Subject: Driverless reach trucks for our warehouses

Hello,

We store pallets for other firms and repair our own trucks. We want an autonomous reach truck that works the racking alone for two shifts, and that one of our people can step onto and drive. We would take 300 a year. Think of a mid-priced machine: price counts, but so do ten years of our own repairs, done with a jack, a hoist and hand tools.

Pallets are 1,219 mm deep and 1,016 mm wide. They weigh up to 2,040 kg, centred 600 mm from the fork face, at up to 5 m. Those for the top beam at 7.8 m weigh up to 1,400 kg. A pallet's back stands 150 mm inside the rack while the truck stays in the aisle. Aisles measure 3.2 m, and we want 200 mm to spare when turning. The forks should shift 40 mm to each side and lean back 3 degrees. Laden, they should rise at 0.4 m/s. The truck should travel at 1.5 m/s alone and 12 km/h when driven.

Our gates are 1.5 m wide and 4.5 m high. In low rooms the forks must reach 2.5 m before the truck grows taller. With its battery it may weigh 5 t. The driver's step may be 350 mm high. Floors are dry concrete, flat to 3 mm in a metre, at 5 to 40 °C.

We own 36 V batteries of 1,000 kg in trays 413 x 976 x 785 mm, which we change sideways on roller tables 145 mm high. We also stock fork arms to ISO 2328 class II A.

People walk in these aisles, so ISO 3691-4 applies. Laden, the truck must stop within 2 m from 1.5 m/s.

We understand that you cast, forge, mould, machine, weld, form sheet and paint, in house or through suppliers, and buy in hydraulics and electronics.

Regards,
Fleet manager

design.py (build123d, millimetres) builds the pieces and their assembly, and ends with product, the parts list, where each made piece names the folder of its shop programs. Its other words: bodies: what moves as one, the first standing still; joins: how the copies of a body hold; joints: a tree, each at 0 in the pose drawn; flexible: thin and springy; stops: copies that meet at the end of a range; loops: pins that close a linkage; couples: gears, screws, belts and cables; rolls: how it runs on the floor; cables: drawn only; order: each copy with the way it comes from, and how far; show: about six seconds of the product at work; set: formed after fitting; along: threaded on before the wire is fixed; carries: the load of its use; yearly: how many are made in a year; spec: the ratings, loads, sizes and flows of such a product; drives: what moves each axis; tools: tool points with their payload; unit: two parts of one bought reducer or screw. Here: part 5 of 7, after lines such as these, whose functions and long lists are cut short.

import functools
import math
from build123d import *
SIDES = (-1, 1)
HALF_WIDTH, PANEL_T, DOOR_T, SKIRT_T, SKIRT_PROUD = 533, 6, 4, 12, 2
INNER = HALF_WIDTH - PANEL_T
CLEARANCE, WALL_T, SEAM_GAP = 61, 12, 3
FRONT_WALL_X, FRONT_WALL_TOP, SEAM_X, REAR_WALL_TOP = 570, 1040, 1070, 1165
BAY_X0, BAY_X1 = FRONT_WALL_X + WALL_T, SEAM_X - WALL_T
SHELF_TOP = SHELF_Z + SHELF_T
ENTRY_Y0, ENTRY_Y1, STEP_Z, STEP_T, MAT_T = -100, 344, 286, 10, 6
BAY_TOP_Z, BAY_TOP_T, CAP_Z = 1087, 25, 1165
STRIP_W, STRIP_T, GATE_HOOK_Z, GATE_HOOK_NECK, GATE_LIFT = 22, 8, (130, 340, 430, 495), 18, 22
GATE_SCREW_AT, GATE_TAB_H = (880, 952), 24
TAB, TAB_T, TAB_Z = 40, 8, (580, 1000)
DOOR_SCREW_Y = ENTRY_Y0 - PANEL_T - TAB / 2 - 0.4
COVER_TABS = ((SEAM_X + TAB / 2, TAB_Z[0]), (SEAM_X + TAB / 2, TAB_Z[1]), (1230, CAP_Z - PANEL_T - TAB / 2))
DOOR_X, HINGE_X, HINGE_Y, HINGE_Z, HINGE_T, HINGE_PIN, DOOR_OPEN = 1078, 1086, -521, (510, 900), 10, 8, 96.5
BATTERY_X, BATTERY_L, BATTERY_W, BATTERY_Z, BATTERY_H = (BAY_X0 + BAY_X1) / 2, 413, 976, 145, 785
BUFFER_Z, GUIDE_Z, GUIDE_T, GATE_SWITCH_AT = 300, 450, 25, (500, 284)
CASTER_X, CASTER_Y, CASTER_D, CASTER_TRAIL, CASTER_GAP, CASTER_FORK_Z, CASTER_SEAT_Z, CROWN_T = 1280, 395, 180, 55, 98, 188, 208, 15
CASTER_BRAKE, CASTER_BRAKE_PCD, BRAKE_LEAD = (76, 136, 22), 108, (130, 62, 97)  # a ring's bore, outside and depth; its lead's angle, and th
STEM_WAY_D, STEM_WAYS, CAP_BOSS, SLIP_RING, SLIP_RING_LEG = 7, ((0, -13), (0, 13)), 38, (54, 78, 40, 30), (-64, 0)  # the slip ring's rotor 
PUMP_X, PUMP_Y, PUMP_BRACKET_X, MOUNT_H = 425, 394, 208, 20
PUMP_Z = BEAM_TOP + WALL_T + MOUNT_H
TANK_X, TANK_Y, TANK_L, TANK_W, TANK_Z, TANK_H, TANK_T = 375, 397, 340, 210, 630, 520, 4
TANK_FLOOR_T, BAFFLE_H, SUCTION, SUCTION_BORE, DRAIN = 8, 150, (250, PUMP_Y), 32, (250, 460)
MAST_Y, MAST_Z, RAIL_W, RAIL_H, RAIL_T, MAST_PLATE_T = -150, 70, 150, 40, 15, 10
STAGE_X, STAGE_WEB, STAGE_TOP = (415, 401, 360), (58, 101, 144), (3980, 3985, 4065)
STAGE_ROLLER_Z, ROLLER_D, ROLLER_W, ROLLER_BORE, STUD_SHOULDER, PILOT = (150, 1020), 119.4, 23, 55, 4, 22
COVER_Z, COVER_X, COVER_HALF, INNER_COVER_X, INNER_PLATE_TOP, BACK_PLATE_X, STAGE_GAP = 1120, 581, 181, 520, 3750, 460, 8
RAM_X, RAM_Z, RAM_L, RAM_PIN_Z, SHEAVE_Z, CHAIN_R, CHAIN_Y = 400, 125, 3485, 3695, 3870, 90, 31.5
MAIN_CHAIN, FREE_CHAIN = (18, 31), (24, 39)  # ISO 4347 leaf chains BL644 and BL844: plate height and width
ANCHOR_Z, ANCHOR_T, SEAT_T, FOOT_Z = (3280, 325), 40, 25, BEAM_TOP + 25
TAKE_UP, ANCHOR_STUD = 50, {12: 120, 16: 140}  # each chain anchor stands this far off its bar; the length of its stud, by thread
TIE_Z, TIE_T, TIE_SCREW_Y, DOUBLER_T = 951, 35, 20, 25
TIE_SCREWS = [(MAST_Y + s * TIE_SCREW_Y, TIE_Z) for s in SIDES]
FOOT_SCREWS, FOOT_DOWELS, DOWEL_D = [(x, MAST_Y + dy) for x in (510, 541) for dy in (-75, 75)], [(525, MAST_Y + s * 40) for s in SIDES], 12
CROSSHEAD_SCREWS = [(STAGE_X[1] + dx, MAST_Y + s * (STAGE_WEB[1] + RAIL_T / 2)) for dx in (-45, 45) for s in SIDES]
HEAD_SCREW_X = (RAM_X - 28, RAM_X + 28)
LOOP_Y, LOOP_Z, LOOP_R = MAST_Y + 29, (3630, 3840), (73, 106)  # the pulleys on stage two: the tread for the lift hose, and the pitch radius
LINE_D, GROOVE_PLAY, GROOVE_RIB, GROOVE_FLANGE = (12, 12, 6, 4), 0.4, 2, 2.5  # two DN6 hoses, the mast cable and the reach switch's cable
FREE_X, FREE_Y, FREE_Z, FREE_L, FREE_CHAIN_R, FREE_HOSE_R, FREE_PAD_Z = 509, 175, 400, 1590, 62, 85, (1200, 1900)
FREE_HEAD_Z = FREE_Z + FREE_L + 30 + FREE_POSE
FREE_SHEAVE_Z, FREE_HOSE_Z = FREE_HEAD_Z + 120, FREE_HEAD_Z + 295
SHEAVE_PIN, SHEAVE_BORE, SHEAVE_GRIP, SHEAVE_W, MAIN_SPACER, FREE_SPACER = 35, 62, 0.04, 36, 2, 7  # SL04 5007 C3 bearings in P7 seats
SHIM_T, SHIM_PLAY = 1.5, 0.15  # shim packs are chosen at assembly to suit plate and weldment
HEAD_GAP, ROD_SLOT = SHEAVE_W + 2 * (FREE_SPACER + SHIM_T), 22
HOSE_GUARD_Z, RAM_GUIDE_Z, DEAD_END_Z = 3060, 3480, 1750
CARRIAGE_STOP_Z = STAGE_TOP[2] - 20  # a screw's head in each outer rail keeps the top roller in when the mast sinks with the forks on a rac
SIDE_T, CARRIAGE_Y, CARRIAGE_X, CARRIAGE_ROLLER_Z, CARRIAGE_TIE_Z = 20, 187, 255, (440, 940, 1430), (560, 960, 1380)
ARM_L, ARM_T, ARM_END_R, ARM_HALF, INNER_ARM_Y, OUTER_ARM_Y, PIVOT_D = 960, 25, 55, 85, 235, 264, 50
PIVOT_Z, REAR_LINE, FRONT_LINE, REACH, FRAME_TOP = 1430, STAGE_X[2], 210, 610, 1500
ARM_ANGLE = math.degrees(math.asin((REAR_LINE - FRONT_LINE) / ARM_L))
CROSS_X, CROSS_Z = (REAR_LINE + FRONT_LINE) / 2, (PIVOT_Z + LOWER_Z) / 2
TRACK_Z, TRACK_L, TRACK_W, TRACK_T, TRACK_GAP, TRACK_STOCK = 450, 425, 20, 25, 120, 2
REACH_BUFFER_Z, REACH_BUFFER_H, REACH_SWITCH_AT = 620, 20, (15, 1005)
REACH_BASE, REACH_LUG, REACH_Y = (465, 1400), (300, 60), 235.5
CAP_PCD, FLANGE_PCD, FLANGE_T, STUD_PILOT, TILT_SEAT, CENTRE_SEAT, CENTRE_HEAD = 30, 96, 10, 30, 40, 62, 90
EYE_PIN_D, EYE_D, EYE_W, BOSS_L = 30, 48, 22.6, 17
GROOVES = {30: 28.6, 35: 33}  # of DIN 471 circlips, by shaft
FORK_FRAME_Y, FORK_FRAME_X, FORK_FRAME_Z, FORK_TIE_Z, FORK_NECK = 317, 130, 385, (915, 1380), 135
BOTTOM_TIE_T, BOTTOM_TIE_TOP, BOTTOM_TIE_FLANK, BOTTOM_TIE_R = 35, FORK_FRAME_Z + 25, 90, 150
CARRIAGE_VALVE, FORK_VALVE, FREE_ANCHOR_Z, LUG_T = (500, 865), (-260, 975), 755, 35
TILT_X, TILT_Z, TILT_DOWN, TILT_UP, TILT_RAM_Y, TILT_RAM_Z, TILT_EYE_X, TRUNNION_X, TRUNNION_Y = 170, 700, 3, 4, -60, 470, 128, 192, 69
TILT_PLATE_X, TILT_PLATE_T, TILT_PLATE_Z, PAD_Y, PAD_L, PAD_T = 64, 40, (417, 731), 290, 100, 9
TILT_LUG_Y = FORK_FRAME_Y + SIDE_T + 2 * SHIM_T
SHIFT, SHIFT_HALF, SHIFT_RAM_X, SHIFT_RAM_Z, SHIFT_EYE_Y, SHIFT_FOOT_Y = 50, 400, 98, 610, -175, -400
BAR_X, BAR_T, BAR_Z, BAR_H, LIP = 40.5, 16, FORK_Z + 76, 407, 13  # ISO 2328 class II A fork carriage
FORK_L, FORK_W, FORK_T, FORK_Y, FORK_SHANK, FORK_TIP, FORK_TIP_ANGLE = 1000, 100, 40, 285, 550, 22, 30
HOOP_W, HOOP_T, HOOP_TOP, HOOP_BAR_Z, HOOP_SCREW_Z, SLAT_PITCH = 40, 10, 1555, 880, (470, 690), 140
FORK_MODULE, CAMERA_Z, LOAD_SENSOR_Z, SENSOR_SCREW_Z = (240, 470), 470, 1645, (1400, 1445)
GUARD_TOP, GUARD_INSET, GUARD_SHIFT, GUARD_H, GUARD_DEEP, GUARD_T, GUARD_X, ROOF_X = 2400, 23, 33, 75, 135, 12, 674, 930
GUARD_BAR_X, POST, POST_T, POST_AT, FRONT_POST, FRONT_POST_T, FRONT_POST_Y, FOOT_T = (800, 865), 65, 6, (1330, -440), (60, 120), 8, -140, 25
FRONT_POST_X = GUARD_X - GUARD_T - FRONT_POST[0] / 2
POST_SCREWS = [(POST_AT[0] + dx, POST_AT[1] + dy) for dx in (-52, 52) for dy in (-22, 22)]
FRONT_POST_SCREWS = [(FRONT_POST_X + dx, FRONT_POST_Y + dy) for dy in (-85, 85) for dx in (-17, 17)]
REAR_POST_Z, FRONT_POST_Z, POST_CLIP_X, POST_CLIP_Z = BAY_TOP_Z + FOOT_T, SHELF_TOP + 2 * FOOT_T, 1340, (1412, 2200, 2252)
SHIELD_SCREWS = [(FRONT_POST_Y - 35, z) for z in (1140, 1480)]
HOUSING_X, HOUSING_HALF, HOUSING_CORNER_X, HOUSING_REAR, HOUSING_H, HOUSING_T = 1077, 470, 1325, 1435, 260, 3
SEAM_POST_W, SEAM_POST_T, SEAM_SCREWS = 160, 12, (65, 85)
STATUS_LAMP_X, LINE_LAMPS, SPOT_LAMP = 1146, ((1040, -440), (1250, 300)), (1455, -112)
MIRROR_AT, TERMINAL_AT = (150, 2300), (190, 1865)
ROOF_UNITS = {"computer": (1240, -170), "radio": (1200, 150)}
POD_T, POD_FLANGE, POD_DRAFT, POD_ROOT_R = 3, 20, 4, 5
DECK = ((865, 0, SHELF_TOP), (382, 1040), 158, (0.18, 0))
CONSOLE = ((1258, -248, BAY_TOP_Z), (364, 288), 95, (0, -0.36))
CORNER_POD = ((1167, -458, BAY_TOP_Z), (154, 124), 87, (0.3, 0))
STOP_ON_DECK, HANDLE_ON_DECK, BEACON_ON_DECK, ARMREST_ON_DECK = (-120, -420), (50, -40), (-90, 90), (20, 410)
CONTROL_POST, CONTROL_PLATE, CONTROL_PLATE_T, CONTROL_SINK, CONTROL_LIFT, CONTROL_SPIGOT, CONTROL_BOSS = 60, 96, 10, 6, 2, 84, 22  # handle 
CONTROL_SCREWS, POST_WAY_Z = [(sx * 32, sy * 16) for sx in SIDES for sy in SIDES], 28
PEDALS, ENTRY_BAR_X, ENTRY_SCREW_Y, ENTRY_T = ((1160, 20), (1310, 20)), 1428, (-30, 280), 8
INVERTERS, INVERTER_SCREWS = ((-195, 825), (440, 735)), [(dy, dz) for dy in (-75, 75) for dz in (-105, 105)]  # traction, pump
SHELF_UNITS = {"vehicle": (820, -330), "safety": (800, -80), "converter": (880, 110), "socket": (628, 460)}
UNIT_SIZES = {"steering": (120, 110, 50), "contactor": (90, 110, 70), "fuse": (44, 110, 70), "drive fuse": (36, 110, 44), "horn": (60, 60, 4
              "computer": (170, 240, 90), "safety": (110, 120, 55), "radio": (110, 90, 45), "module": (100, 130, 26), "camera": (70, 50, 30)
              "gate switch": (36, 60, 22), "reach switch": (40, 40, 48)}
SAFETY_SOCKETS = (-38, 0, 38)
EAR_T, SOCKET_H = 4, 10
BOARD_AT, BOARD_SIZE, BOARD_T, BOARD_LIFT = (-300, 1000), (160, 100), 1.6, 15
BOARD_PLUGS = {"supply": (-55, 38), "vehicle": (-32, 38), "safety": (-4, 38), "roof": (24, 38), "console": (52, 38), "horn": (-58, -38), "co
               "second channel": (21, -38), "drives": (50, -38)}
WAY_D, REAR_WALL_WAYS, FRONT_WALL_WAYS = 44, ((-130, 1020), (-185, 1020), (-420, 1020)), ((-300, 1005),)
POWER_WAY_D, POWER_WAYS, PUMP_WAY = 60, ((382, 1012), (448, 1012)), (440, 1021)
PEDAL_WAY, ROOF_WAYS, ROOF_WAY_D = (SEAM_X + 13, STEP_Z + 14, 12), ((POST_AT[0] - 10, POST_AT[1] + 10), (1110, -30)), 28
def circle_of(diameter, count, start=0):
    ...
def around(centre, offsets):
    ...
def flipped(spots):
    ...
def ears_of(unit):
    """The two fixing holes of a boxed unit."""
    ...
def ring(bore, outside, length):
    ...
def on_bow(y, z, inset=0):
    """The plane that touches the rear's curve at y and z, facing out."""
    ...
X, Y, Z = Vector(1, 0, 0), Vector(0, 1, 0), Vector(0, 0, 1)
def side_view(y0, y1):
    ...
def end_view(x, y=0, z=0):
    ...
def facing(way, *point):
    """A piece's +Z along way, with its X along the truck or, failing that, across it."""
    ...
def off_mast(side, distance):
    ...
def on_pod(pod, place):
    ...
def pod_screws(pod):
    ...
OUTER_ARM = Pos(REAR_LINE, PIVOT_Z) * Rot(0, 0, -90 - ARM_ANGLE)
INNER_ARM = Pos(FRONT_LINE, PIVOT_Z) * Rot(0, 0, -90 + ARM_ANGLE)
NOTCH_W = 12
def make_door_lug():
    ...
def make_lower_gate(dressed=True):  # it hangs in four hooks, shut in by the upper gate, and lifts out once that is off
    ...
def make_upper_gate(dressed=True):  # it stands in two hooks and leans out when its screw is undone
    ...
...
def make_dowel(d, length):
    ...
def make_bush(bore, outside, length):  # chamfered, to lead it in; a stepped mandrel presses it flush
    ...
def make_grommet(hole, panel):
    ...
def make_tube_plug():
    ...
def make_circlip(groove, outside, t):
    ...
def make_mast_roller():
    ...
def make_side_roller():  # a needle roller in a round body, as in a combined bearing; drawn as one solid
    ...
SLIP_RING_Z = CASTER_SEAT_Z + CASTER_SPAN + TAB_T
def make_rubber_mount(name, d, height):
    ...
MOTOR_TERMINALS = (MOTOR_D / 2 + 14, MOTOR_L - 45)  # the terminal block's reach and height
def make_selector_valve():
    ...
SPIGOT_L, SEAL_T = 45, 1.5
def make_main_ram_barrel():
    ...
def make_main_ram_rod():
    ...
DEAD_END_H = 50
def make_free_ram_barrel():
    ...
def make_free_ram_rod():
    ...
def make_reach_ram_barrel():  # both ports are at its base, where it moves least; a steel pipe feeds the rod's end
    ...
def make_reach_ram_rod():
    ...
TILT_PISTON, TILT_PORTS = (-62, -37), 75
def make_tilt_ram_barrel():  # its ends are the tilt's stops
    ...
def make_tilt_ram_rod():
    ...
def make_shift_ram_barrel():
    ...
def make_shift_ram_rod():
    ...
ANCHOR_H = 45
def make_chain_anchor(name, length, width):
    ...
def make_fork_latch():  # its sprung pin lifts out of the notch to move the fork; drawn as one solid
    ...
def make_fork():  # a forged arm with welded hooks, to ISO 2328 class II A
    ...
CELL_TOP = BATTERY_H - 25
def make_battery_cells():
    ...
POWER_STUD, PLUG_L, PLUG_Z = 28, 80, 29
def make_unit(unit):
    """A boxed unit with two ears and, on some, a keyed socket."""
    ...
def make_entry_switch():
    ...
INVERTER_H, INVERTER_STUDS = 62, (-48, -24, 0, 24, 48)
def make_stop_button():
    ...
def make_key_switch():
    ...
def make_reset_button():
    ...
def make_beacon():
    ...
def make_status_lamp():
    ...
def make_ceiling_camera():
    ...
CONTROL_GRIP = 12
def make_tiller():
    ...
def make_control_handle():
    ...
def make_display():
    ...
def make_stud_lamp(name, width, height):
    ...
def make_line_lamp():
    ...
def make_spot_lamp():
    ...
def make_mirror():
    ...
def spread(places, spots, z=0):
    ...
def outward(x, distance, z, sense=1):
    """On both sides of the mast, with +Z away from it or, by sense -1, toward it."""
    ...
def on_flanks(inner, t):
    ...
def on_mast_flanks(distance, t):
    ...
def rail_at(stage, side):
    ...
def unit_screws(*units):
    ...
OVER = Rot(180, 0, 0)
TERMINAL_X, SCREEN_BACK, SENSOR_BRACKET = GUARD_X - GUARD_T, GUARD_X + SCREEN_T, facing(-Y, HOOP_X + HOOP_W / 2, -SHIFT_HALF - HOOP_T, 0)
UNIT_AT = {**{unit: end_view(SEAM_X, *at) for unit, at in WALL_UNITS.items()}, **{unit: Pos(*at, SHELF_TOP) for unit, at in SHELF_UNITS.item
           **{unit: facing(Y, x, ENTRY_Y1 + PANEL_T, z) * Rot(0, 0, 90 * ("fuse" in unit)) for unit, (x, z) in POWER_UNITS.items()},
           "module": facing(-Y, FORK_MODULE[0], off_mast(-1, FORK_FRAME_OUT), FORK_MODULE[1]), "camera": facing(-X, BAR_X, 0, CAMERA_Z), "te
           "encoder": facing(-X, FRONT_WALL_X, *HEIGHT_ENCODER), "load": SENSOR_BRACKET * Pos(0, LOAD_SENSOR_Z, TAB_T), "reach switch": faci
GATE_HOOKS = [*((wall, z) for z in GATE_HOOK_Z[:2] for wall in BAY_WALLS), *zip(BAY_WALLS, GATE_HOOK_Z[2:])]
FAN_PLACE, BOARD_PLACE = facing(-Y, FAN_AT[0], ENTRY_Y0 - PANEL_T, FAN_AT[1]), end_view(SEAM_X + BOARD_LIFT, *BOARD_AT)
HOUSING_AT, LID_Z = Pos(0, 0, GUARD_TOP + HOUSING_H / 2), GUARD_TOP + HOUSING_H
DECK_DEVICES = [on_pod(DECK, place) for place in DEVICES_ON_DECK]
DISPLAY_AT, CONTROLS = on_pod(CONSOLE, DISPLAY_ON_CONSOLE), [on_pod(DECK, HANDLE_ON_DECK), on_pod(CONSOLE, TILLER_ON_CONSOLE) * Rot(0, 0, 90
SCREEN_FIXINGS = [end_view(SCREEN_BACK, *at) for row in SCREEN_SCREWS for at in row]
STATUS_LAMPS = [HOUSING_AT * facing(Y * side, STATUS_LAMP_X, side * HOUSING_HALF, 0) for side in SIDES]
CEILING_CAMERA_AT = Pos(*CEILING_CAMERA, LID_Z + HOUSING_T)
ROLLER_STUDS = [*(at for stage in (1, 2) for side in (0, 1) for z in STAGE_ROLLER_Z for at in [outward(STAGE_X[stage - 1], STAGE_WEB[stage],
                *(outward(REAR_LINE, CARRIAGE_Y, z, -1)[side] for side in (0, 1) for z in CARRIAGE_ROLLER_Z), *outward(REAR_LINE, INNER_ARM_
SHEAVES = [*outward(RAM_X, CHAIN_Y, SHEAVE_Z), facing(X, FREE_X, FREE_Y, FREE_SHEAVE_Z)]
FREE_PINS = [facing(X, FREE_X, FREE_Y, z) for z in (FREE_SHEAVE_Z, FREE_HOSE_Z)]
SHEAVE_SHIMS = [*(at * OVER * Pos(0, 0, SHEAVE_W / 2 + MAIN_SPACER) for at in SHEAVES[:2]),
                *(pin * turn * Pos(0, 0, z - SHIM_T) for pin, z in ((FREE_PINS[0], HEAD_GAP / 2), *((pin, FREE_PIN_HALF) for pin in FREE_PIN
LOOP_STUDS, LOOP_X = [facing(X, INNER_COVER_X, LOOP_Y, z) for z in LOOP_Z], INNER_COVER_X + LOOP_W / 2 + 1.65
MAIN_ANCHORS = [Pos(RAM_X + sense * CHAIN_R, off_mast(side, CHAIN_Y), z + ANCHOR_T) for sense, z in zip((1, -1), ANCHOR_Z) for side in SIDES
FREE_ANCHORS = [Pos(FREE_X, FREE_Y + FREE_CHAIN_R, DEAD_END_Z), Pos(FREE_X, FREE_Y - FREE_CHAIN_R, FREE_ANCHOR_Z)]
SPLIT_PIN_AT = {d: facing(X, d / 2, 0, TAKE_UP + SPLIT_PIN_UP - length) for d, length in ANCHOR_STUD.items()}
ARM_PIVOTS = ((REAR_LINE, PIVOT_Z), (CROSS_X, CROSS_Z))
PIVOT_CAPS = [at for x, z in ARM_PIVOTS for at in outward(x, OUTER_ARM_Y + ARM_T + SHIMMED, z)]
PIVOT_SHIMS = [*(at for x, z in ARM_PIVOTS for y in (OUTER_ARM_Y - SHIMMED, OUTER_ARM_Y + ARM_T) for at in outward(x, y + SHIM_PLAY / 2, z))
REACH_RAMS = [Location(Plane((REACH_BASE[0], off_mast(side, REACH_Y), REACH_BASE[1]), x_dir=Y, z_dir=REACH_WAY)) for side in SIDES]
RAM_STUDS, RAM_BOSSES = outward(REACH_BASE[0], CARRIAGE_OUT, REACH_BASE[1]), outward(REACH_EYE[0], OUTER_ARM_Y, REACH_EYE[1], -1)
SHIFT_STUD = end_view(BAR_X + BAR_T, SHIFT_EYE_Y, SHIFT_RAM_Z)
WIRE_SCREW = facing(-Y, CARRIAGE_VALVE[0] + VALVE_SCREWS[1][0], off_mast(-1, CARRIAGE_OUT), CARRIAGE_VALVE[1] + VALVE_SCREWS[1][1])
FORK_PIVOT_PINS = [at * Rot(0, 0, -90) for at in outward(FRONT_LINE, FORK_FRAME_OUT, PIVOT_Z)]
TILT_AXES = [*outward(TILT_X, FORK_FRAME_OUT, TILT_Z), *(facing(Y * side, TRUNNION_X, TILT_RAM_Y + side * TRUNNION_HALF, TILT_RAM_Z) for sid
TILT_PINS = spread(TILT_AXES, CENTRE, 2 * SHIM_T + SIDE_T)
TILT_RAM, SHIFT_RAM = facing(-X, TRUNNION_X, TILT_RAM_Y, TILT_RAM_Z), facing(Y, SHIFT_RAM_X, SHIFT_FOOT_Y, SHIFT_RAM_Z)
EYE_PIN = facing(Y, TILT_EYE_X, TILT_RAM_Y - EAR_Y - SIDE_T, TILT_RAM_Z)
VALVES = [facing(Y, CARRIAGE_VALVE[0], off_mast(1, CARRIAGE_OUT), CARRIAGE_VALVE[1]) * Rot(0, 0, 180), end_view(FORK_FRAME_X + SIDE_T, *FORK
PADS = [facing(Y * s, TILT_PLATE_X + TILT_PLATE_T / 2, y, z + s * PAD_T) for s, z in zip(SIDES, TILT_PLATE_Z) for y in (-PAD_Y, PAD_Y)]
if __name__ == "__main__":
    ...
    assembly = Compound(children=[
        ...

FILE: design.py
        Pos(BATTERY_X, 0, BATTERY_Z) * make_battery_cells(),  # Battery cells-1

        *[at * make_lower_gate() for at in on_flanks(INNER, PANEL_T + SKIRT_PROUD)],  # Lower gate
        *[at * make_upper_gate() for at in on_flanks(INNER, PANEL_T)],  # Upper gate
        *[Location(Plane((x + s * (STRIP_W - NOTCH_W + 5), side * INNER, z), x_dir=Y * -side, z_dir=X * -side)) * make_gate_hook() for side in SIDES for (x, s), z in GATE_HOOKS],  # Gate hook
        *[facing(Y * -side, BATTERY_X, side * INNER, BUFFER_Z) * make_rubber_mount("Gate buffer", 50, INNER - BATTERY_W / 2) for side in SIDES],  # Gate buffer
        *[facing(Y * side, GATE_SCREW_AT[0], side * HALF_WIDTH, GATE_SCREW_AT[1]) * make_screw("Gate screw") for side in SIDES],  # Gate screw
        Pos() * make_door(),  # Door-1
        *[Pos(HINGE_X, HINGE_Y, z + HINGE_T) * make_door_lug() for z in HINGE_Z],  # Door lug
        *[Location(on_bow(DOOR_SCREW_Y, z)) * make_screw("Door screw") for z in TAB_Z],  # Door screw
        Pos() * make_right_cover(),  # Right cover-1
        *[facing(Y, x, HALF_WIDTH, z) * make_screw("Cover screw") for x, z in COVER_TABS],  # Cover screw
        Pos(*DECK[0]) * make_deck(),  # Deck-1
        Pos(*CONSOLE[0]) * make_console(),  # Console-1
        Pos(*CORNER_POD[0]) * make_corner_pod(),  # Corner pod-1
        *[at * make_screw("Deck screw") for at in spread([Pos(*DECK[0])], pod_screws(DECK), POD_T)],  # Deck screw
        *[at * make_screw("Console screw") for pod in (CONSOLE, CORNER_POD) for at in spread([Pos(*pod[0])], pod_screws(pod), POD_T)],  # Console screw
        *[DECK_DEVICES[k] * make_stop_button() for k in (0, 4)],  # Stop button
        CONTROLS[0] * make_control_handle(),  # Control handle-1
        DECK_DEVICES[1] * make_beacon(),  # Beacon-1
        DECK_DEVICES[2] * make_key_switch(),  # Key switch-1
        DECK_DEVICES[3] * make_reset_button(),  # Reset button-1
        CONTROLS[1] * make_tiller(),  # Tiller-1
        *[at * make_screw("Control screw") for at in spread(CONTROLS, CONTROL_SCREWS, CONTROL_GRIP - CONTROL_SINK)],  # Control screw
        DISPLAY_AT * make_display(),  # Display-1
        *[at * Pos(0, 0, -POD_T - PANEL_NUT_H) * make_nut(22, 27, PANEL_NUT_H) for at in (*DECK_DEVICES, DISPLAY_AT, *STATUS_LAMPS, CEILING_CAMERA_AT)],  # Panel nut
        on_pod(DECK, ARMREST_ON_DECK) * make_armrest(),  # Armrest-1
        side_view(ENTRY_Y1, ENTRY_Y1) * make_backrest(),  # Backrest-1
        Pos(0, 0, STEP_Z) * make_floor_mat(),  # Floor mat-1
        facing(-Y, PEDAL_WAY[0], ENTRY_Y0, PEDAL_WAY[1]) * make_grommet(PEDAL_WAY[2], PANEL_T),  # Pedal grommet-1
        *[Pos(*at, STEP_Z) * make_unit("pedal") for at in PEDALS],  # Pedal
        *[at * make_screw("Pedal screw") for at in spread([Pos(*at, STEP_Z) for at in PEDALS], ears_of("pedal"), EAR_T)],  # Pedal screw
        Pos(0, 0, STEP_Z) * make_entry_switch(),  # Entry switch-1
        Pos(0, 0, STEP_Z + ENTRY_T) * make_entry_bar(),  # Entry bar-1
        *[Pos(ENTRY_BAR_X, y, STEP_Z) * make_shoulder_screw() for y in ENTRY_SCREW_Y],  # Entry bar screw

        Pos() * make_guard_rim(),  # Guard rim-1
        end_view(GUARD_X - GUARD_T) * make_guard_front(),  # Guard front-1
        *[end_view(x) * make_guard_bar() for x in GUARD_BAR_X],  # Guard bar
        end_view(POST_AT[0] - POST / 2 - FOOT_T) * make_guard_beam(),  # Guard beam-1
        Pos(0, 0, GUARD_TOP - PANEL_T) * make_roof_plate(),  # Roof plate-1
        Pos(*POST_AT, REAR_POST_Z) * make_rear_post(),  # Rear post-1
        *[facing(-Y, POST_CLIP_X, POST_AT[1] - POST / 2, z) * make_screw("Clip screw") for z in POST_CLIP_Z],  # Clip screw
        Pos(FRONT_POST_X, FRONT_POST_Y, FRONT_POST_Z) * make_front_post(),  # Front post-1
        end_view(GUARD_X - GUARD_T) * make_mast_shield(),  # Mast shield-1
        *[end_view(GUARD_X - GUARD_T + PANEL_T, *at) * make_screw("Shield screw") for at in SHIELD_SCREWS],  # Shield screw
        Pos(FRONT_POST_X, FRONT_POST_Y, GUARD_TOP) * make_tube_plug(),  # Post plug-1
        *[Pos(*at, GUARD_TOP - PANEL_T) * make_grommet(ROOF_WAY_D, PANEL_T) for at in ROOF_WAYS],  # Roof grommet
        Pos(*POST_AT, BAY_TOP_Z) * make_rear_foot(),  # Rear foot-1
        Pos(*POST_AT, BAY_TOP_Z) * make_grommet(ROOF_WAY_D, FOOT_T),  # Foot grommet-1
        Pos(FRONT_POST_X, FRONT_POST_Y, FRONT_POST_Z - FOOT_T) * make_front_foot(),  # Front foot-1
        *[Pos(*at, z) * make_screw("Post screw") for spots, z in ((POST_SCREWS, REAR_POST_Z), (FRONT_POST_SCREWS, FRONT_POST_Z)) for at in spots],  # Post screw
        end_view(TERMINAL_X) * make_terminal_arm(),  # Terminal arm-1
        end_view(TERMINAL_X) * make_screen_arm(),  # Screen arm-1
        end_view(GUARD_X) * make_mast_screen(),  # Mast screen-1
        *[at * ring(8.4, 24, 2) for at in SCREEN_FIXINGS],  # Screen washer
        *[at * Pos(0, 0, 2) * make_screw("Screen screw") for at in SCREEN_FIXINGS],  # Screen screw
        UNIT_AT["terminal"] * make_unit("terminal"),  # Terminal-1
        *[at * make_screw("Terminal screw") for at in unit_screws("terminal")],  # Terminal screw
        end_view(SCREEN_BACK, *MIRROR_AT) * make_mirror(),  # Mirror-1
        end_view(SCREEN_BACK + 5, *MIRROR_AT) * make_screw("Mirror screw"),  # Mirror screw-1
        *[Pos(*at, GUARD_TOP - PANEL_T) * Rot(0, 0, turn) * make_line_lamp() for at, turn in zip(LINE_LAMPS, (0, 60))],  # Line lamp
        Pos(*SPOT_LAMP, GUARD_TOP - PANEL_T) * make_spot_lamp(),  # Spot lamp-1
        *[Pos(*at, GUARD_TOP) * make_screw("Lamp screw") for at in (*LINE_LAMPS, SPOT_LAMP)],  # Lamp screw
        *[HOUSING_AT * end_view(x) * make_seam_post() for x in SEAM_POST_X],  # Seam post
        *[HOUSING_AT * turn * make_housing_wall() for turn in (Pos(), OVER)],  # Housing wall
        *[at * make_screw("Housing screw") for at in spread([HOUSING_AT * facing(-X, HOUSING_X, 0, 0), HOUSING_AT * facing(X, HOUSING_REAR, 0, 0)], SEAM_HOLES)],  # Housing screw
        Pos(0, 0, LID_Z) * make_housing_lid(),  # Housing lid-1
        *[Pos(x + SEAM_POST_T / 2, 0, LID_Z + HOUSING_T) * make_screw("Lid screw") for x in SEAM_POST_X],  # Lid screw
        *[at * make_status_lamp() for at in STATUS_LAMPS],  # Status lamp
        CEILING_CAMERA_AT * make_ceiling_camera(),  # Ceiling camera-1
        UNIT_AT["computer"] * make_unit("computer"),  # Computer-1
        UNIT_AT["radio"] * make_unit("radio"),  # Radio-1
        *[at * make_screw("Roof unit screw") for at in unit_screws(*ROOF_UNITS)],  # Roof unit screw

        *[rail_at(0, side) * make_fixed_rail() for side in SIDES],  # Fixed rail
        end_view(STAGE_FRONT[0], MAST_Y) * make_fixed_front(),  # Fixed front-1
        end_view(BACK_PLATE_X, MAST_Y) * make_fixed_back(),  # Fixed back-1
        Pos(RAM_X, MAST_Y, RAM_Z - SEAT_T) * make_ram_seat(),  # Ram seat-1
        Pos(RAM_X, MAST_Y, RAM_GUIDE_Z) * make_ram_guide(),  # Ram guide-1
        Pos(0, 0, FOOT_Z) * make_mast_foot(),  # Mast foot-1
        Pos(0, MAST_Y, TIE_Z - TIE_T / 2) * make_mast_tie(),  # Mast tie-1
        Pos(0, MAST_Y, ANCHOR_Z[0]) * make_fixed_anchor_bar(),  # Fixed anchor bar-1
        *[Pos(*at, FOOT_Z + SEAT_T) * make_screw("Mast foot screw") for at in FOOT_SCREWS],  # Mast foot screw
        *[end_view(BAY_X0 + DOUBLER_T, *at) * make_screw("Mast tie screw") for at in TIE_SCREWS],  # Mast tie screw
        Pos(RAM_X, MAST_Y, RAM_Z) * make_main_ram_barrel(),  # Main ram barrel-1
        Pos(RAM_X, MAST_Y, RAM_Z) * make_main_ram_rod(),  # Main ram rod-1
        facing(-Z, RAM_X, MAST_Y, RAM_Z - SEAT_T) * make_screw("Main ram screw"),  # Main ram screw-1
        side_view(off_mast(-1, SIDE_T / 2), off_mast(1, SIDE_T / 2)) * make_ram_head(),  # Ram head-1
        facing(Y, RAM_X, MAST_Y - 30, RAM_PIN_Z) * make_dowel(16, 60),  # Ram pin-1
        facing(Y, RAM_X, MAST_Y, SHEAVE_Z) * make_main_sheave_pin(),  # Main sheave pin-1
        *[at * make_main_sheave() for at in SHEAVES[:2]],  # Main sheave
        SHEAVES[2] * make_free_sheave(),  # Free sheave-1
        *[at * Pos(0, 0, -SHEAVE_W / 2) * ring(SHEAVE_PIN, 45, SHEAVE_W) for at in SHEAVES],  # Sheave bearing inner
        *[at * Pos(0, 0, (1 - SHEAVE_W) / 2) * ring(45.1, SHEAVE_BORE, SHEAVE_W - 1) for at in SHEAVES],  # Sheave bearing outer
        *[at * OVER * Pos(0, 0, SHEAVE_W / 2 + 0.05) * make_sheave_spacer() for at in SHEAVES[:2]],  # Sheave spacer
        *[SHEAVES[2] * turn * Pos(0, 0, SHEAVE_W / 2 + 0.05) * make_free_spacer() for turn in (OVER, Pos())],  # Free spacer
        *[at * ring(SHEAVE_PIN, 45, SHIM_T) for at in SHEAVE_SHIMS],  # Sheave shim
        *[at * make_circlip(GROOVES[SHEAVE_PIN], 41, 1.5) for at in (*outward(RAM_X, MAIN_PIN_HALF, SHEAVE_Z), *(pin * turn * Pos(0, 0, FREE_PIN_HALF) for pin in FREE_PINS for turn in (OVER, Pos())), *spread(LOOP_STUDS, CENTRE, LOOP_W + 1.8))],  # Circlip
        *[at * Pos(0, 0, TAKE_UP) * make_chain_anchor("Main chain anchor", *MAIN_CHAIN) for at in MAIN_ANCHORS],  # Main chain anchor
        *[at * make_thin_nut(12) for at in MAIN_ANCHORS],  # Main jam nut
        *[at * Pos(0, 0, -ANCHOR_T) * OVER * make_full_nut(12) for at in MAIN_ANCHORS],  # Main anchor nut
        *[at * Pos(0, 0, -ANCHOR_T - NUTS[12][1]) * OVER * make_thin_nut(12) for at in MAIN_ANCHORS],  # Main lock nut
        *[at * SPLIT_PIN_AT[12] * make_split_pin(12) for at in MAIN_ANCHORS],  # Main split pin
        rail_at(1, -1) * make_left_middle_rail(),  # Left middle rail-1
        rail_at(1, 1) * make_right_middle_rail(),  # Right middle rail-1
        end_view(STAGE_FRONT[1], MAST_Y) * make_middle_front(),  # Middle front-1
        Pos(0, MAST_Y, COVER_Z) * make_middle_cover(),  # Middle cover-1
        *[at * make_loop_stud() for at in LOOP_STUDS],  # Loop stud
        LOOP_STUDS[0] * Pos(0, 0, LOOP_X - INNER_COVER_X) * make_loop_pulley(),  # Loop pulley-1
        LOOP_STUDS[1] * Pos(0, 0, LOOP_X - INNER_COVER_X) * make_line_pulley(),  # Line pulley-1
        Pos(0, 0, STAGE_TOP[1]) * make_crosshead(),  # Crosshead-1
        *[Pos(*at, STAGE_TOP[1] + SIDE_T) * make_screw("Crosshead screw") for at in CROSSHEAD_SCREWS],  # Crosshead screw
        *[Pos(x, MAST_Y, STAGE_TOP[1] + SIDE_T) * make_screw("Ram head screw") for x in HEAD_SCREW_X],  # Ram head screw
        *[at * make_roller_stud() for at in ROLLER_STUDS],  # Roller stud
        *[at * Pos(0, 0, STUD_SHOULDER) * make_mast_roller() for at in ROLLER_STUDS],  # Mast roller
        *[at * make_side_roller() for at in ROLLER_STUDS[:-4]],  # Side roller
        *[at * Pos(0, 0, STUD_TOP) * OVER * make_thrust_plug() for at in ROLLER_STUDS[-4:]],  # Thrust plug
        rail_at(2, -1) * make_left_outer_rail(),  # Left outer rail-1
        rail_at(2, 1) * make_right_outer_rail(),  # Right outer rail-1
        *[at * make_screw("Carriage stop screw") for at in outward(STAGE_X[2], STAGE_WEB[2] + RAIL_T, CARRIAGE_STOP_Z)],  # Carriage stop screw
        end_view(STAGE_FRONT[2], MAST_Y) * make_outer_front(),  # Outer front-1
        Pos(0, MAST_Y, ANCHOR_Z[1]) * make_outer_anchor_bar(),  # Outer anchor bar-1
        Pos(0, MAST_Y, COVER_Z) * make_outer_cover(),  # Outer cover-1
        Pos(0, 0, HOSE_GUARD_Z) * make_hose_guard(),  # Hose guard-1
        *[end_view(COVER_X, 0, z) * make_ram_bracket() for z in FREE_PAD_Z],  # Ram bracket
        Pos(FREE_X, FREE_Y, FREE_Z) * make_free_ram_barrel(),  # Free ram barrel-1
        Pos(FREE_X, FREE_Y, FREE_Z) * make_free_ram_rod(),  # Free ram rod-1
        *[end_view(COVER_X + WALL_T, FREE_Y + y, FREE_Z + z) * make_screw("Free ram screw") for y, z in FREE_PADS],  # Free ram screw
        Pos(FREE_X, FREE_Y, FREE_HEAD_Z) * make_free_head_base(),  # Free head base-1
        *[end_view(x, FREE_Y, FREE_HEAD_Z) * make_free_head_cheek() for x in (FREE_X - HEAD_GAP / 2 - WALL_T, FREE_X + HEAD_GAP / 2)],  # Free head cheek
        Pos(FREE_X, FREE_Y, FREE_HEAD_Z + SIDE_T) * make_screw("Free head screw"),  # Free head screw-1
        *[at * make_free_sheave_pin() for at in FREE_PINS],  # Free sheave pin
        FREE_PINS[1] * make_free_hose_pulley(),  # Free hose pulley-1
        *[at * Pos(0, 0, TAKE_UP) * make_chain_anchor("Free chain anchor", *FREE_CHAIN[::-1]) for at in FREE_ANCHORS],  # Free chain anchor
        *[at * make_thin_nut(16) for at in FREE_ANCHORS],  # Free jam nut
        *[at * Pos(0, 0, -DEAD_END_H) * OVER * make_full_nut(16) for at in FREE_ANCHORS],  # Free anchor nut
        *[at * Pos(0, 0, -DEAD_END_H - NUTS[16][1]) * OVER * make_thin_nut(16) for at in FREE_ANCHORS],  # Free lock nut

        *[at * SPLIT_PIN_AT[16] * make_split_pin(16) for at in FREE_ANCHORS],  # Free split pin

        *[at * make_carriage_side() for at in on_mast_flanks(CARRIAGE_Y, SIDE_T)],  # Carriage side
        end_view(CARRIAGE_X, MAST_Y, CARRIAGE_TIE_Z[2]) * make_carriage_tie(),  # Carriage tie-1
        end_view(CARRIAGE_X, MAST_Y, CARRIAGE_TIE_Z[1]) * make_switch_tie(),  # Switch tie-1
        UNIT_AT["reach switch"] * make_unit("reach switch"),  # Reach switch-1
        *[at * make_screw("Reach switch screw") for at in unit_screws("reach switch")],  # Reach switch screw
        end_view(CARRIAGE_X, MAST_Y, CARRIAGE_TIE_Z[0]) * make_buffer_tie(),  # Buffer tie-1
        *[facing(-X, CARRIAGE_X, y, REACH_BUFFER_Z) * make_rubber_mount("Reach buffer", 40, REACH_BUFFER_H) for y in REACH_BUFFER_Y],  # Reach buffer
        Pos(0, MAST_Y, FRAME_TOP - ARM_T) * make_carriage_rib(),  # Carriage rib-1
        *[at * make_stud_doubler() for at in on_mast_flanks(CARRIAGE_OUT, DOUBLER_T)],  # Stud doubler
        *[at * Pos(line + s * (TRACK_GAP + TRACK_W) / 2, TRACK_Z + TRACK_L / 2) * Rot(0, 0, 90 + 90 * s) * make_track_bar() for line, distance in ((REAR_LINE, CARRIAGE_OUT), (FRONT_LINE, FORK_FRAME_Y - TRACK_T)) for at in on_mast_flanks(distance, TRACK_T) for s in SIDES],  # Track bar
        end_view(FREE_X - LUG_T / 2, 0, FREE_ANCHOR_Z) * make_chain_lug(),  # Chain lug-1
        *[at * make_selector_valve() for at in VALVES],  # Selector valve
        *[at * make_screw("Carriage valve screw") for at in spread(VALVES[:1], flipped(VALVE_SCREWS), VALVE_GRIP)],  # Carriage valve screw
        *[at * make_screw("Fork valve screw") for at in spread(VALVES[1:], flipped(VALVE_SCREWS), VALVE_GRIP)],  # Fork valve screw
        *[at * make_top_stud() for at in outward(REAR_LINE, CARRIAGE_OUT + DOUBLER_T, PIVOT_Z)],  # Top stud
        *[at * OUTER_ARM * make_outer_arm() for at in on_mast_flanks(OUTER_ARM_Y, ARM_T)],  # Outer arm
        *[at * INNER_ARM * make_inner_arm() for at in on_mast_flanks(INNER_ARM_Y, ARM_T)],  # Inner arm
        side_view(off_mast(-1, INNER_ARM_Y), off_mast(1, INNER_ARM_Y)) * INNER_ARM * Pos(*ARM_TIE_AT) * make_arm_tie(),  # Arm tie-1
        *[at * make_centre_stud() for at in outward(CROSS_X, INNER_ARM_Y + ARM_T, CROSS_Z)],  # Centre stud
        *[at * make_bush(PIVOT_D, PIVOT_D + 5, ARM_T) for at in (*(at for x, z in ARM_PIVOTS for at in outward(x, OUTER_ARM_Y, z)), *outward(FRONT_LINE, INNER_ARM_Y, PIVOT_Z))],  # Pivot bush
        *[at * ring(PIVOT_D, 62, SHIM_T) for at in PIVOT_SHIMS],  # Pivot shim
        *[at * make_pivot_cap() for at in PIVOT_CAPS],  # Pivot cap
        *[at * make_screw("Cap screw") for at in spread(PIVOT_CAPS, circle_of(CAP_PCD, 3), TAB_T)],  # Cap screw
        *[at * make_reach_ram_barrel() for at in REACH_RAMS],  # Reach ram barrel
        *[at * make_reach_ram_rod() for at in REACH_RAMS],  # Reach ram rod
        *[at * make_ram_stud() for at in RAM_STUDS],  # Ram stud
        *[at * make_ram_boss() for at in RAM_BOSSES],  # Ram boss
        *[at * make_reach_pin() for at in RAM_BOSSES],  # Reach pin
        *[at * make_circlip(GROOVES[EYE_PIN_D], 37, 1.5) for at in (*spread(RAM_STUDS + RAM_BOSSES, CENTRE, EYE_TOP), SHIFT_STUD * Pos(0, 0, SHIFT_STUD_TOP), EYE_PIN * Pos(0, 0, EYE_PIN_L))],  # Eye circlip
        WIRE_SCREW * make_screw("Wire screw"),  # Wire screw-1

        *[at * make_fork_side() for at in on_mast_flanks(FORK_FRAME_Y, SIDE_T)],  # Fork side
        end_view(FORK_FRAME_X, MAST_Y, FORK_TIE_Z[1]) * make_fork_top_tie(),  # Fork top tie-1
        end_view(FORK_FRAME_X, MAST_Y, FORK_TIE_Z[0]) * make_fork_middle_tie(),  # Fork middle tie-1
        Pos(0, MAST_Y, BOTTOM_TIE_TOP - BOTTOM_TIE_T) * make_fork_bottom_tie(),  # Fork bottom tie-1
        *[Pos(0, TILT_RAM_Y) * at * make_fork_upright() for at in on_flanks(TRUNNION_Y, SIDE_T)],  # Fork upright
        *[at * make_fork_pivot_pin() for at in FORK_PIVOT_PINS],  # Fork pivot pin
        *[at * make_screw("Pivot pin screw") for at in spread(FORK_PIVOT_PINS, circle_of(FLANGE_PCD, 3, 90), FLANGE_T)],  # Pivot pin screw
        *[at * make_bush(40, 44, SIDE_T) for at in spread(TILT_AXES, CENTRE, -SIDE_T)],  # Tilt bush
        *[at * ring(40, 50, 2 * SHIM_T - 0.2) for at in spread(TILT_AXES, CENTRE, 0.1)],  # Tilt shim
        UNIT_AT["module"] * make_unit("module"),  # Fork module-1
        *[at * make_screw("Module screw") for at in unit_screws("module")],  # Module screw
        Pos(WORK_LAMP_X, off_mast(-1, FORK_FRAME_Y + SIDE_T / 2), FRAME_TOP) * make_stud_lamp("Work lamp", 60, 50),  # Work lamp-1
        Pos(FORK_FRAME_X + SIDE_T / 2, SIGNAL_LAMP_Y, FRAME_TOP) * make_stud_lamp("Signal lamp", 44, 75),  # Signal lamp-1
        TILT_RAM * make_tilt_ram_barrel(),  # Tilt ram barrel-1
        TILT_RAM * make_tilt_ram_rod(),  # Tilt ram rod-1
        facing(Y, TILT_EYE_X, TILT_RAM_Y - TILT_EYE_W / 2, TILT_RAM_Z) * make_bush(EYE_PIN_D, EYE_PIN_D + 4, TILT_EYE_W),  # Eye bush-1
        end_view(TILT_PLATE_X) * make_tilt_plate(),  # Tilt plate-1
        *[at * make_tilt_lug() for at in on_mast_flanks(TILT_LUG_Y, SIDE_T)],  # Tilt lug
        *[Pos(0, TILT_RAM_Y) * at * make_tilt_ear() for at in on_flanks(EAR_Y, SIDE_T)],  # Tilt ear
        *[at * make_tilt_pin() for at in TILT_PINS],  # Tilt pin
        *[at * make_screw("Tilt pin screw") for at in spread(TILT_PINS, TILT_SCREWS, FLANGE_T)],  # Tilt pin screw
        EYE_PIN * make_tilt_eye_pin(),  # Tilt eye pin-1
        *[at * make_slide_pad() for at in PADS],  # Slide pad
        *[at * facing(-Y, 0, PAD_SUNK, 0) * make_screw("Pad screw") for at in PADS],  # Pad screw
        SHIFT_RAM * make_shift_ram_barrel(),  # Shift ram barrel-1
        SHIFT_RAM * make_shift_ram_rod(),  # Shift ram rod-1
        *[end_view(TILT_BACK + WALL_T, *at) * make_screw("Shift ram screw") for at in SHIFT_FOOT_SCREWS],  # Shift ram screw
        end_view(BAR_X) * make_shift_plate(),  # Shift plate-1
        SHIFT_STUD * make_shift_stud(),  # Shift stud-1
        *[at * make_screw("Shift stud screw") for at in spread([SHIFT_STUD], SHIFT_STUD_SCREWS, FLANGE_T)],  # Shift stud screw
        *[facing(Y, BAR_X + BAR_T, y, TILT_PLATE_Z[1] + PAD_T) * make_slide_hook() for y in (-PAD_Y, PAD_Y)],  # Slide hook
        *[facing(-Y, BAR_X + BAR_T, y, TILT_PLATE_Z[0] - PAD_T - HOOK_PLAY) * make_slide_keeper() for y in (-PAD_Y, PAD_Y)],  # Slide keeper
        UNIT_AT["camera"] * make_unit("camera"),  # Pallet camera-1
        *[at * make_screw("Camera screw") for at in unit_screws("camera")],  # Camera screw
        *[at * make_fork() for at in on_flanks(FORK_Y - FORK_W / 2, FORK_W)],  # Fork
        *[Pos(LATCH_X, side * FORK_Y, HOOK_TOP) * make_fork_latch() for side in SIDES],  # Fork latch
        end_view(HOOP_X) * make_backrest_hoop(),  # Backrest hoop-1
        Pos(HOOP_X + HOOP_W, 0, HOOP_BAR_Z) * Rot(0, 0, 90) * make_backrest_bar(),  # Backrest bar-1
        *[end_view(HOOP_X, k * SLAT_PITCH, HOOP_BAR_Z + HOOP_T) * make_backrest_slat() for k in range(-2, 3)],  # Backrest slat
        *[facing(Y * side, LATCH_X, side * (SHIFT_HALF + HOOP_T), z) * make_screw("Hoop screw") for side in SIDES for z in HOOP_SCREW_Z],  # Hoop screw
        SENSOR_BRACKET * make_sensor_bracket(),  # Sensor bracket-1
        *[SENSOR_BRACKET * Pos(0, z, TAB_T) * make_screw("Bracket screw") for z in SENSOR_SCREW_Z],  # Bracket screw
        UNIT_AT["load"] * make_unit("load"),  # Load sensor-1
        *[at * make_screw("Sensor screw") for at in unit_screws("load")],  # Sensor screw
    ])


# Chains, hoses and cables
# Leaf chains are drawn round and a cable with all its cores as one line; hose ends, plugs, conduit, clips and ties are left out

def cable(d, finish, *route):
    """A route names a body, then corners on it. They are rounded to three diameters or to a fourth number; a fifth entry names the body on which the bend ends."""
    corners, body = [], "frame"
    for entry in route:
        if isinstance(entry, str):
            body = entry
        else:
            x, y, z, radius, onward = (*entry, *(3.1 * d, body)[len(tuple(entry)) - 3:])
            corners.append((body, Vector(x, y, z), radius, onward))
            body = onward
    ways = [(b[1] - a[1]).normalized() for a, b in zip(corners, corners[1:])]
    points = [(corners[0][0], corners[0][1], ways[0])]
    for (body, corner, radius, onward), before, after in zip(corners[1:], ways, ways[1:] + ways[-1:]):
        run = radius * math.tan(math.radians(before.get_angle(after)) / 2)
        for point in ((body, corner - before * run, before), (onward, corner + after * run, after)):
            if (point[1] - points[-1][1]).length > 1:
                points.append(point)
    return {"d": d, "finish": finish, "through": [[body, [round(v, 1) for v in at], [round(v, 3) for v in way]] for body, at, way in points]}


def over_pulley(x, y, z, radius, sense=1):
    return [(x, y + s * sense * radius, z + radius, radius) for s in SIDES]


def socket_of(unit, u=0, v=0, lead=22):
    """A cable's end in a unit's socket, and the corner in front of it."""
    return [(UNIT_AT[unit] * Pos(u, v, UNIT_SIZES[unit][2] + SOCKET_H + out)).position for out in (0, lead)]


def into(unit, u=0, v=0, lead=22):
    return socket_of(unit, u, v, lead)[::-1]


def to_board(plug, lead):
    return [(BOARD_PLACE * Pos(*BOARD_PLUGS[plug], BOARD_T + out)).position for out in (lead, 0)]


def behind(device, lead=25):
    return [(device * Pos(0, 0, -16 - out)).position for out in (0, lead)]


def ram_port(ram, across):
    """A line's last stretch, up along a reach ram to its elbow at the base."""
    return [(ram * Pos(across, math.sqrt(30 ** 2 - across ** 2), along)).position for along in (90, 45)]


def to_right_ram(x, across):
    """From the carriage's valve, with a bow that pays out as the ram swings."""
    return ["carriage", (x, 68, VALVE_TOP), (x, 68, 1075), (x, 122, 1090), (x, 122, 1205), (x, off_mast(1, REACH_Y) + across, 1230), "right reach barrel", *ram_port(REACH_RAMS[1], across)]


def to_left_ram(x, z, across):
    """Over the top of the carriage, and down into a hanging loop."""
    loop, port = x - 26, off_mast(-1, REACH_Y) + across
    return ["carriage", (x, 68, VALVE_TOP), (x, 68, z), (266, 48, z), (266, -348, z), (loop, -461, z), (loop, -461, 1195), (loop, port, 1195), (loop, port, 1240), "left reach barrel", *ram_port(REACH_RAMS[0], across)]


def brake_lead(side):
    """From a caster brake along its cheek's slot, over the tyre and up through the stem to the slip ring."""
    (angle, *radii), top, y = BRAKE_LEAD, SLIP_RING_Z + SLIP_RING[2], STEM_WAYS[1][1] * side
    (x0, z0), (x1, z1) = around((CASTER_TRAIL, CASTER_D / 2), [circle_of(2 * r, 1, angle)[0] for r in radii])
    way = ((x0, side * CASTER_GAP / 2, z0), (x0, side * (CASTER_GAP + SIDE_T) / 2, z0), (x1, side * (CASTER_GAP + SIDE_T) / 2, z1), (x1, 30 * side, z1), (0, y, z1 + 8), (0, y, top + 12), (-19, y, top + 12), (-19, y, top))
    return ["caster fork", *((CASTER_X + dx, CASTER_Y + dy, z) for dx, dy, z in way)]


def along_arms(offset):
    """Up behind the right outer arm's top pivot and over it, down and under the centre pivot, and up the inner arm to the fork carriage."""
    y, top, slant = off_mast(1, FORK_FRAME_Y - 10), ARM_LINES - offset, math.radians(ARM_ANGLE)
    lean = math.asin(2 * ARM_LINES / ARM_L) - slant
    far, way = offset / math.sin((slant - lean) / 2), (slant + lean) / 2
    return [(REAR_LINE + top, y, 1040), (REAR_LINE + top, y, PIVOT_Z + top, top), (REAR_LINE - top * math.tan(math.pi / 4 + lean / 2), y, PIVOT_Z + top, top, "right arm"),
            (CROSS_X + far * math.sin(way), y, CROSS_Z - far * math.cos(way), offset, "inner arms"), (side_view(y, y) * INNER_ARM * Pos(220, -offset)).position,
            "fork carriage", (142, y, 1300 + offset), (142, -180 - offset, 1300 + offset), (165, -180 - offset, 1100), (165, -180 - offset, FORK_VALVE[1] + VALVE / 2)]


RED, BLUE, AMBER, WIRE, HOSE = "#a8201c rubber", "#24408c rubber", "#d8a020 rubber", "#33363b rubber", "black rubber"
STUD_X, (TRACTION_Z, PUMP_STUD_Z) = SEAM_X + INVERTER_H + SOCKET_H, (z + 70 for _, z in INVERTERS)
TRACTION_STUDS, PUMP_STUDS = ([y + offset for offset in INVERTER_STUDS] for y, _ in INVERTERS)
SUPPLY_Y, INPUT_Y, SIGNAL_Y = (way[0] for way in REAR_WALL_WAYS)
LEFT_WAY, CHASE_X, PHASE_Z, PHASE_PITCH, PHASE_R = FRONT_WALL_WAYS[0][0], 558, 1037, 17, 50
(DRIVE_WAY, POWER_Z), (BATTERY_WAY, _) = POWER_WAYS
(PLUG_X, PLUG_Y), LEAD_Z, BUS_Y = SHELF_UNITS["socket"], SHELF_TOP + PLUG_Z, 431
VALVE_TOP, ARM_LINES, LIFT_HOSE_X, LIFT_HOSE_R, SHIFT_PORT_X = CARRIAGE_VALVE[1] + VALVE / 2, 108, 539, LOOP_R[0] + 8, SHIFT_RAM_X + 45
WALL_HOSE_X, LOOP_FLOOR, BUNDLE_SHIFT = FRONT_WALL_X - 9.5, FREE_Z - 28, 29  # the third stage's lines rise from there; all fixed lines between mast and tank lie lower
# The lines over the mast: size, finish, x on the line pulley, x on the hose pulley, offset on the arms
LINES = list(zip(LINE_D, (HOSE, HOSE, WIRE, WIRE), (LOOP_X + (low + high) / 2 for low, high in LINE_GROOVES), (502, 514.2, 523.6, 529), (42, 55, 66, None)))


def up_the_mast(d, x, free_x):
    """Over the line pulley, under the free ram, and over the hose pulley to the carriage."""
    radius, free_r, low_x = LOOP_R[1], FREE_HOSE_R + d / 2, free_x + BUNDLE_SHIFT
    return [(x, LOOP_Y - radius, 1100), "second stage", *over_pulley(x, LOOP_Y, LOOP_Z[1], radius), "third stage", (low_x, LOOP_Y + radius, LOOP_FLOOR), (low_x, FREE_Y - 10, LOOP_FLOOR), (free_x, FREE_Y + free_r, LOOP_FLOOR),
            "free head", *over_pulley(free_x, FREE_Y, FREE_HOSE_Z, free_r, -1), "carriage", (free_x, FREE_Y - free_r, 1100)]


def to_valve(d, free_x):
    return free_x, FREE_Y - FREE_HOSE_R - d / 2, VALVE_TOP


def to_drive_bay(u, v, x, y, z):
    """From the power bay under the deck to the drive bay."""
    return [(1140, DRIVE_WAY + u, POWER_Z + v), (x, DRIVE_WAY + u, POWER_Z + v), (x, y, z)]


def to_pump(u, v, across, out=0):
    """From the power bay under the deck, through the front wall and down behind the tank; out is how far a thin lead lies outside the phases."""
    x, y, z = CHASE_X - out, PUMP_WAY[0] + across, PHASE_Z + out
    return [(1142, DRIVE_WAY + u, POWER_Z + v), (935, DRIVE_WAY + u, POWER_Z + v), (860, DRIVE_WAY + across, z), (770, y, z), (x, y, z, PHASE_R + out), (x, y, 900), (x, PUMP_Y + across, 700),
            (x, PUMP_Y + across, PUMP_Z + MOTOR_TERMINALS[1] + 30)]


def to_safety(u, v, pin, row=0):
    """From the drive bay to the safety controller's inputs."""
    return [(1112, INPUT_Y + u, 1020 + v), (900, INPUT_Y + u, 1020 + v), (850, -160, 1064), *into("safety", pin, SAFETY_SOCKETS[0] + row)]


CHAINS = [*(cable(MAIN_CHAIN[0], "blackened steel", (RAM_X + CHAIN_R, y, ANCHOR_Z[0] + ANCHOR_T + TAKE_UP + ANCHOR_H), "second stage", *((RAM_X - s * CHAIN_R, y, SHEAVE_Z + CHAIN_R, CHAIN_R) for s in SIDES),
                  "third stage", (RAM_X - CHAIN_R, y, ANCHOR_Z[1] + ANCHOR_T + TAKE_UP + ANCHOR_H)) for y in (off_mast(side, CHAIN_Y) for side in SIDES)),
          cable(FREE_CHAIN[0], "blackened steel", "third stage", (FREE_X, FREE_Y + FREE_CHAIN_R, DEAD_END_Z + TAKE_UP + ANCHOR_H), "free head", *over_pulley(FREE_X, FREE_Y, FREE_SHEAVE_Z, FREE_CHAIN_R, -1),
                "carriage", (FREE_X, FREE_Y - FREE_CHAIN_R, FREE_ANCHOR_Z + TAKE_UP + ANCHOR_H))]
DRAW_WIRE = cable(1, "steel", (UNIT_AT["encoder"] * Pos(24, -40, 52)).position, "carriage", (WIRE_SCREW * Pos(0, -6.5, 4)).position)
HOSES = [
    cable(42, HOSE, (*SUCTION, TANK_Z - TANK_FLOOR_T - SPIGOT_L), (*SUCTION, 195), (PUMP_X - 44, PUMP_Y, 195)),
    cable(18, HOSE, (444, PUMP_Y - 52, 215), (444, 270, 215), (470, 205, 292), (WALL_HOSE_X, 130, 291), (WALL_HOSE_X, -5, 291), (WALL_HOSE_X, -62, 342), (WALL_HOSE_X, -480, 342), (545, -480, 775)),
    cable(18, HOSE, (545, -452, 775), (WALL_HOSE_X, -452, 361), (WALL_HOSE_X, -54, 361), (WALL_HOSE_X, 3, 311), (WALL_HOSE_X, 340, 311), (WALL_HOSE_X, 340, TANK_Z + TANK_H + 42), (TANK_X + FILTER_AT[0] + 38, 340, TANK_Z + TANK_H + 42)),
    cable(18, HOSE, (545, -400, 775), (545, -400, 700), (540, -320, 655), (535, MAST_Y, 520), (474, MAST_Y, 400), (474, MAST_Y, 185), (RAM_X + 45, MAST_Y, 150)),
    cable(16, HOSE, (540, -377, 800), (540, -300, 800), (LIFT_HOSE_X, LOOP_Y - LIFT_HOSE_R, 800), "second stage", *over_pulley(LIFT_HOSE_X, LOOP_Y, LOOP_Z[0], LIFT_HOSE_R),
          "third stage", (LIFT_HOSE_X - 8, LOOP_Y + LIFT_HOSE_R, LOOP_FLOOR - 22), (LIFT_HOSE_X - 8, 50, LOOP_FLOOR - 22), (490, FREE_Y + 3, LOOP_FLOOR - 22), (490, FREE_Y + 3, FREE_Z)),
    *(cable(d, finish, (542, -377, z), (542, -315, z), (x, LOOP_Y - LOOP_R[1], z), *up_the_mast(d, x, free_x), to_valve(d, free_x)) for (d, finish, x, free_x, _), z in zip(LINES, (870, 850))),
    *(cable(d, finish, "carriage", (520 - offset, 88, VALVE_TOP), (520 - offset, 88, VALVE_TOP + 30), *along_arms(offset)) for d, finish, *_, offset in LINES[:2]),
    *(cable(10, HOSE, *to_right_ram(x, across)) for x, across in ((451, -12), (462, 0))),
    *(cable(10, AMBER, *to_left_ram(x, z, across)) for x, z, across in ((496, 1507, -12), (507, 1518, 0))),
    *(cable(10, HOSE, "fork carriage", (x - 62, -222, 920), (x - 62, -222, z), (x + 8, -170, z), (x + 8, TILT_RAM_Y, z), "tilt barrel", (port, TILT_RAM_Y, 600), (port, TILT_RAM_Y, TILT_RAM_Z + TILT_PORTS))
      for x, z, port in ((225, 810, 210), (238, 830, 238))),
    *(cable(10, HOSE, "fork carriage", (x, -262, 920), (x, -262, 830), "tilt plate", (SHIFT_PORT_X, y, 710), (SHIFT_PORT_X, y, SHIFT_RAM_Z + 20)) for x, y in ((162, -300), (176, -360)))]
POWER_CABLES = [
    *(cable(20, finish, (x + 22, 278, BATTERY_Z + CELL_TOP), (x, 272, LEAD_Z), (x, PLUG_Y - 40 - PLUG_L, LEAD_Z)) for x, finish in ((PLUG_X - 12, RED), (PLUG_X + 12, HOSE))),
    cable(20, RED, (PLUG_X + 38, BATTERY_WAY - 10.5, LEAD_Z), (1130, BATTERY_WAY - 10.5, LEAD_Z), (1225, BUS_Y, LEAD_Z)),
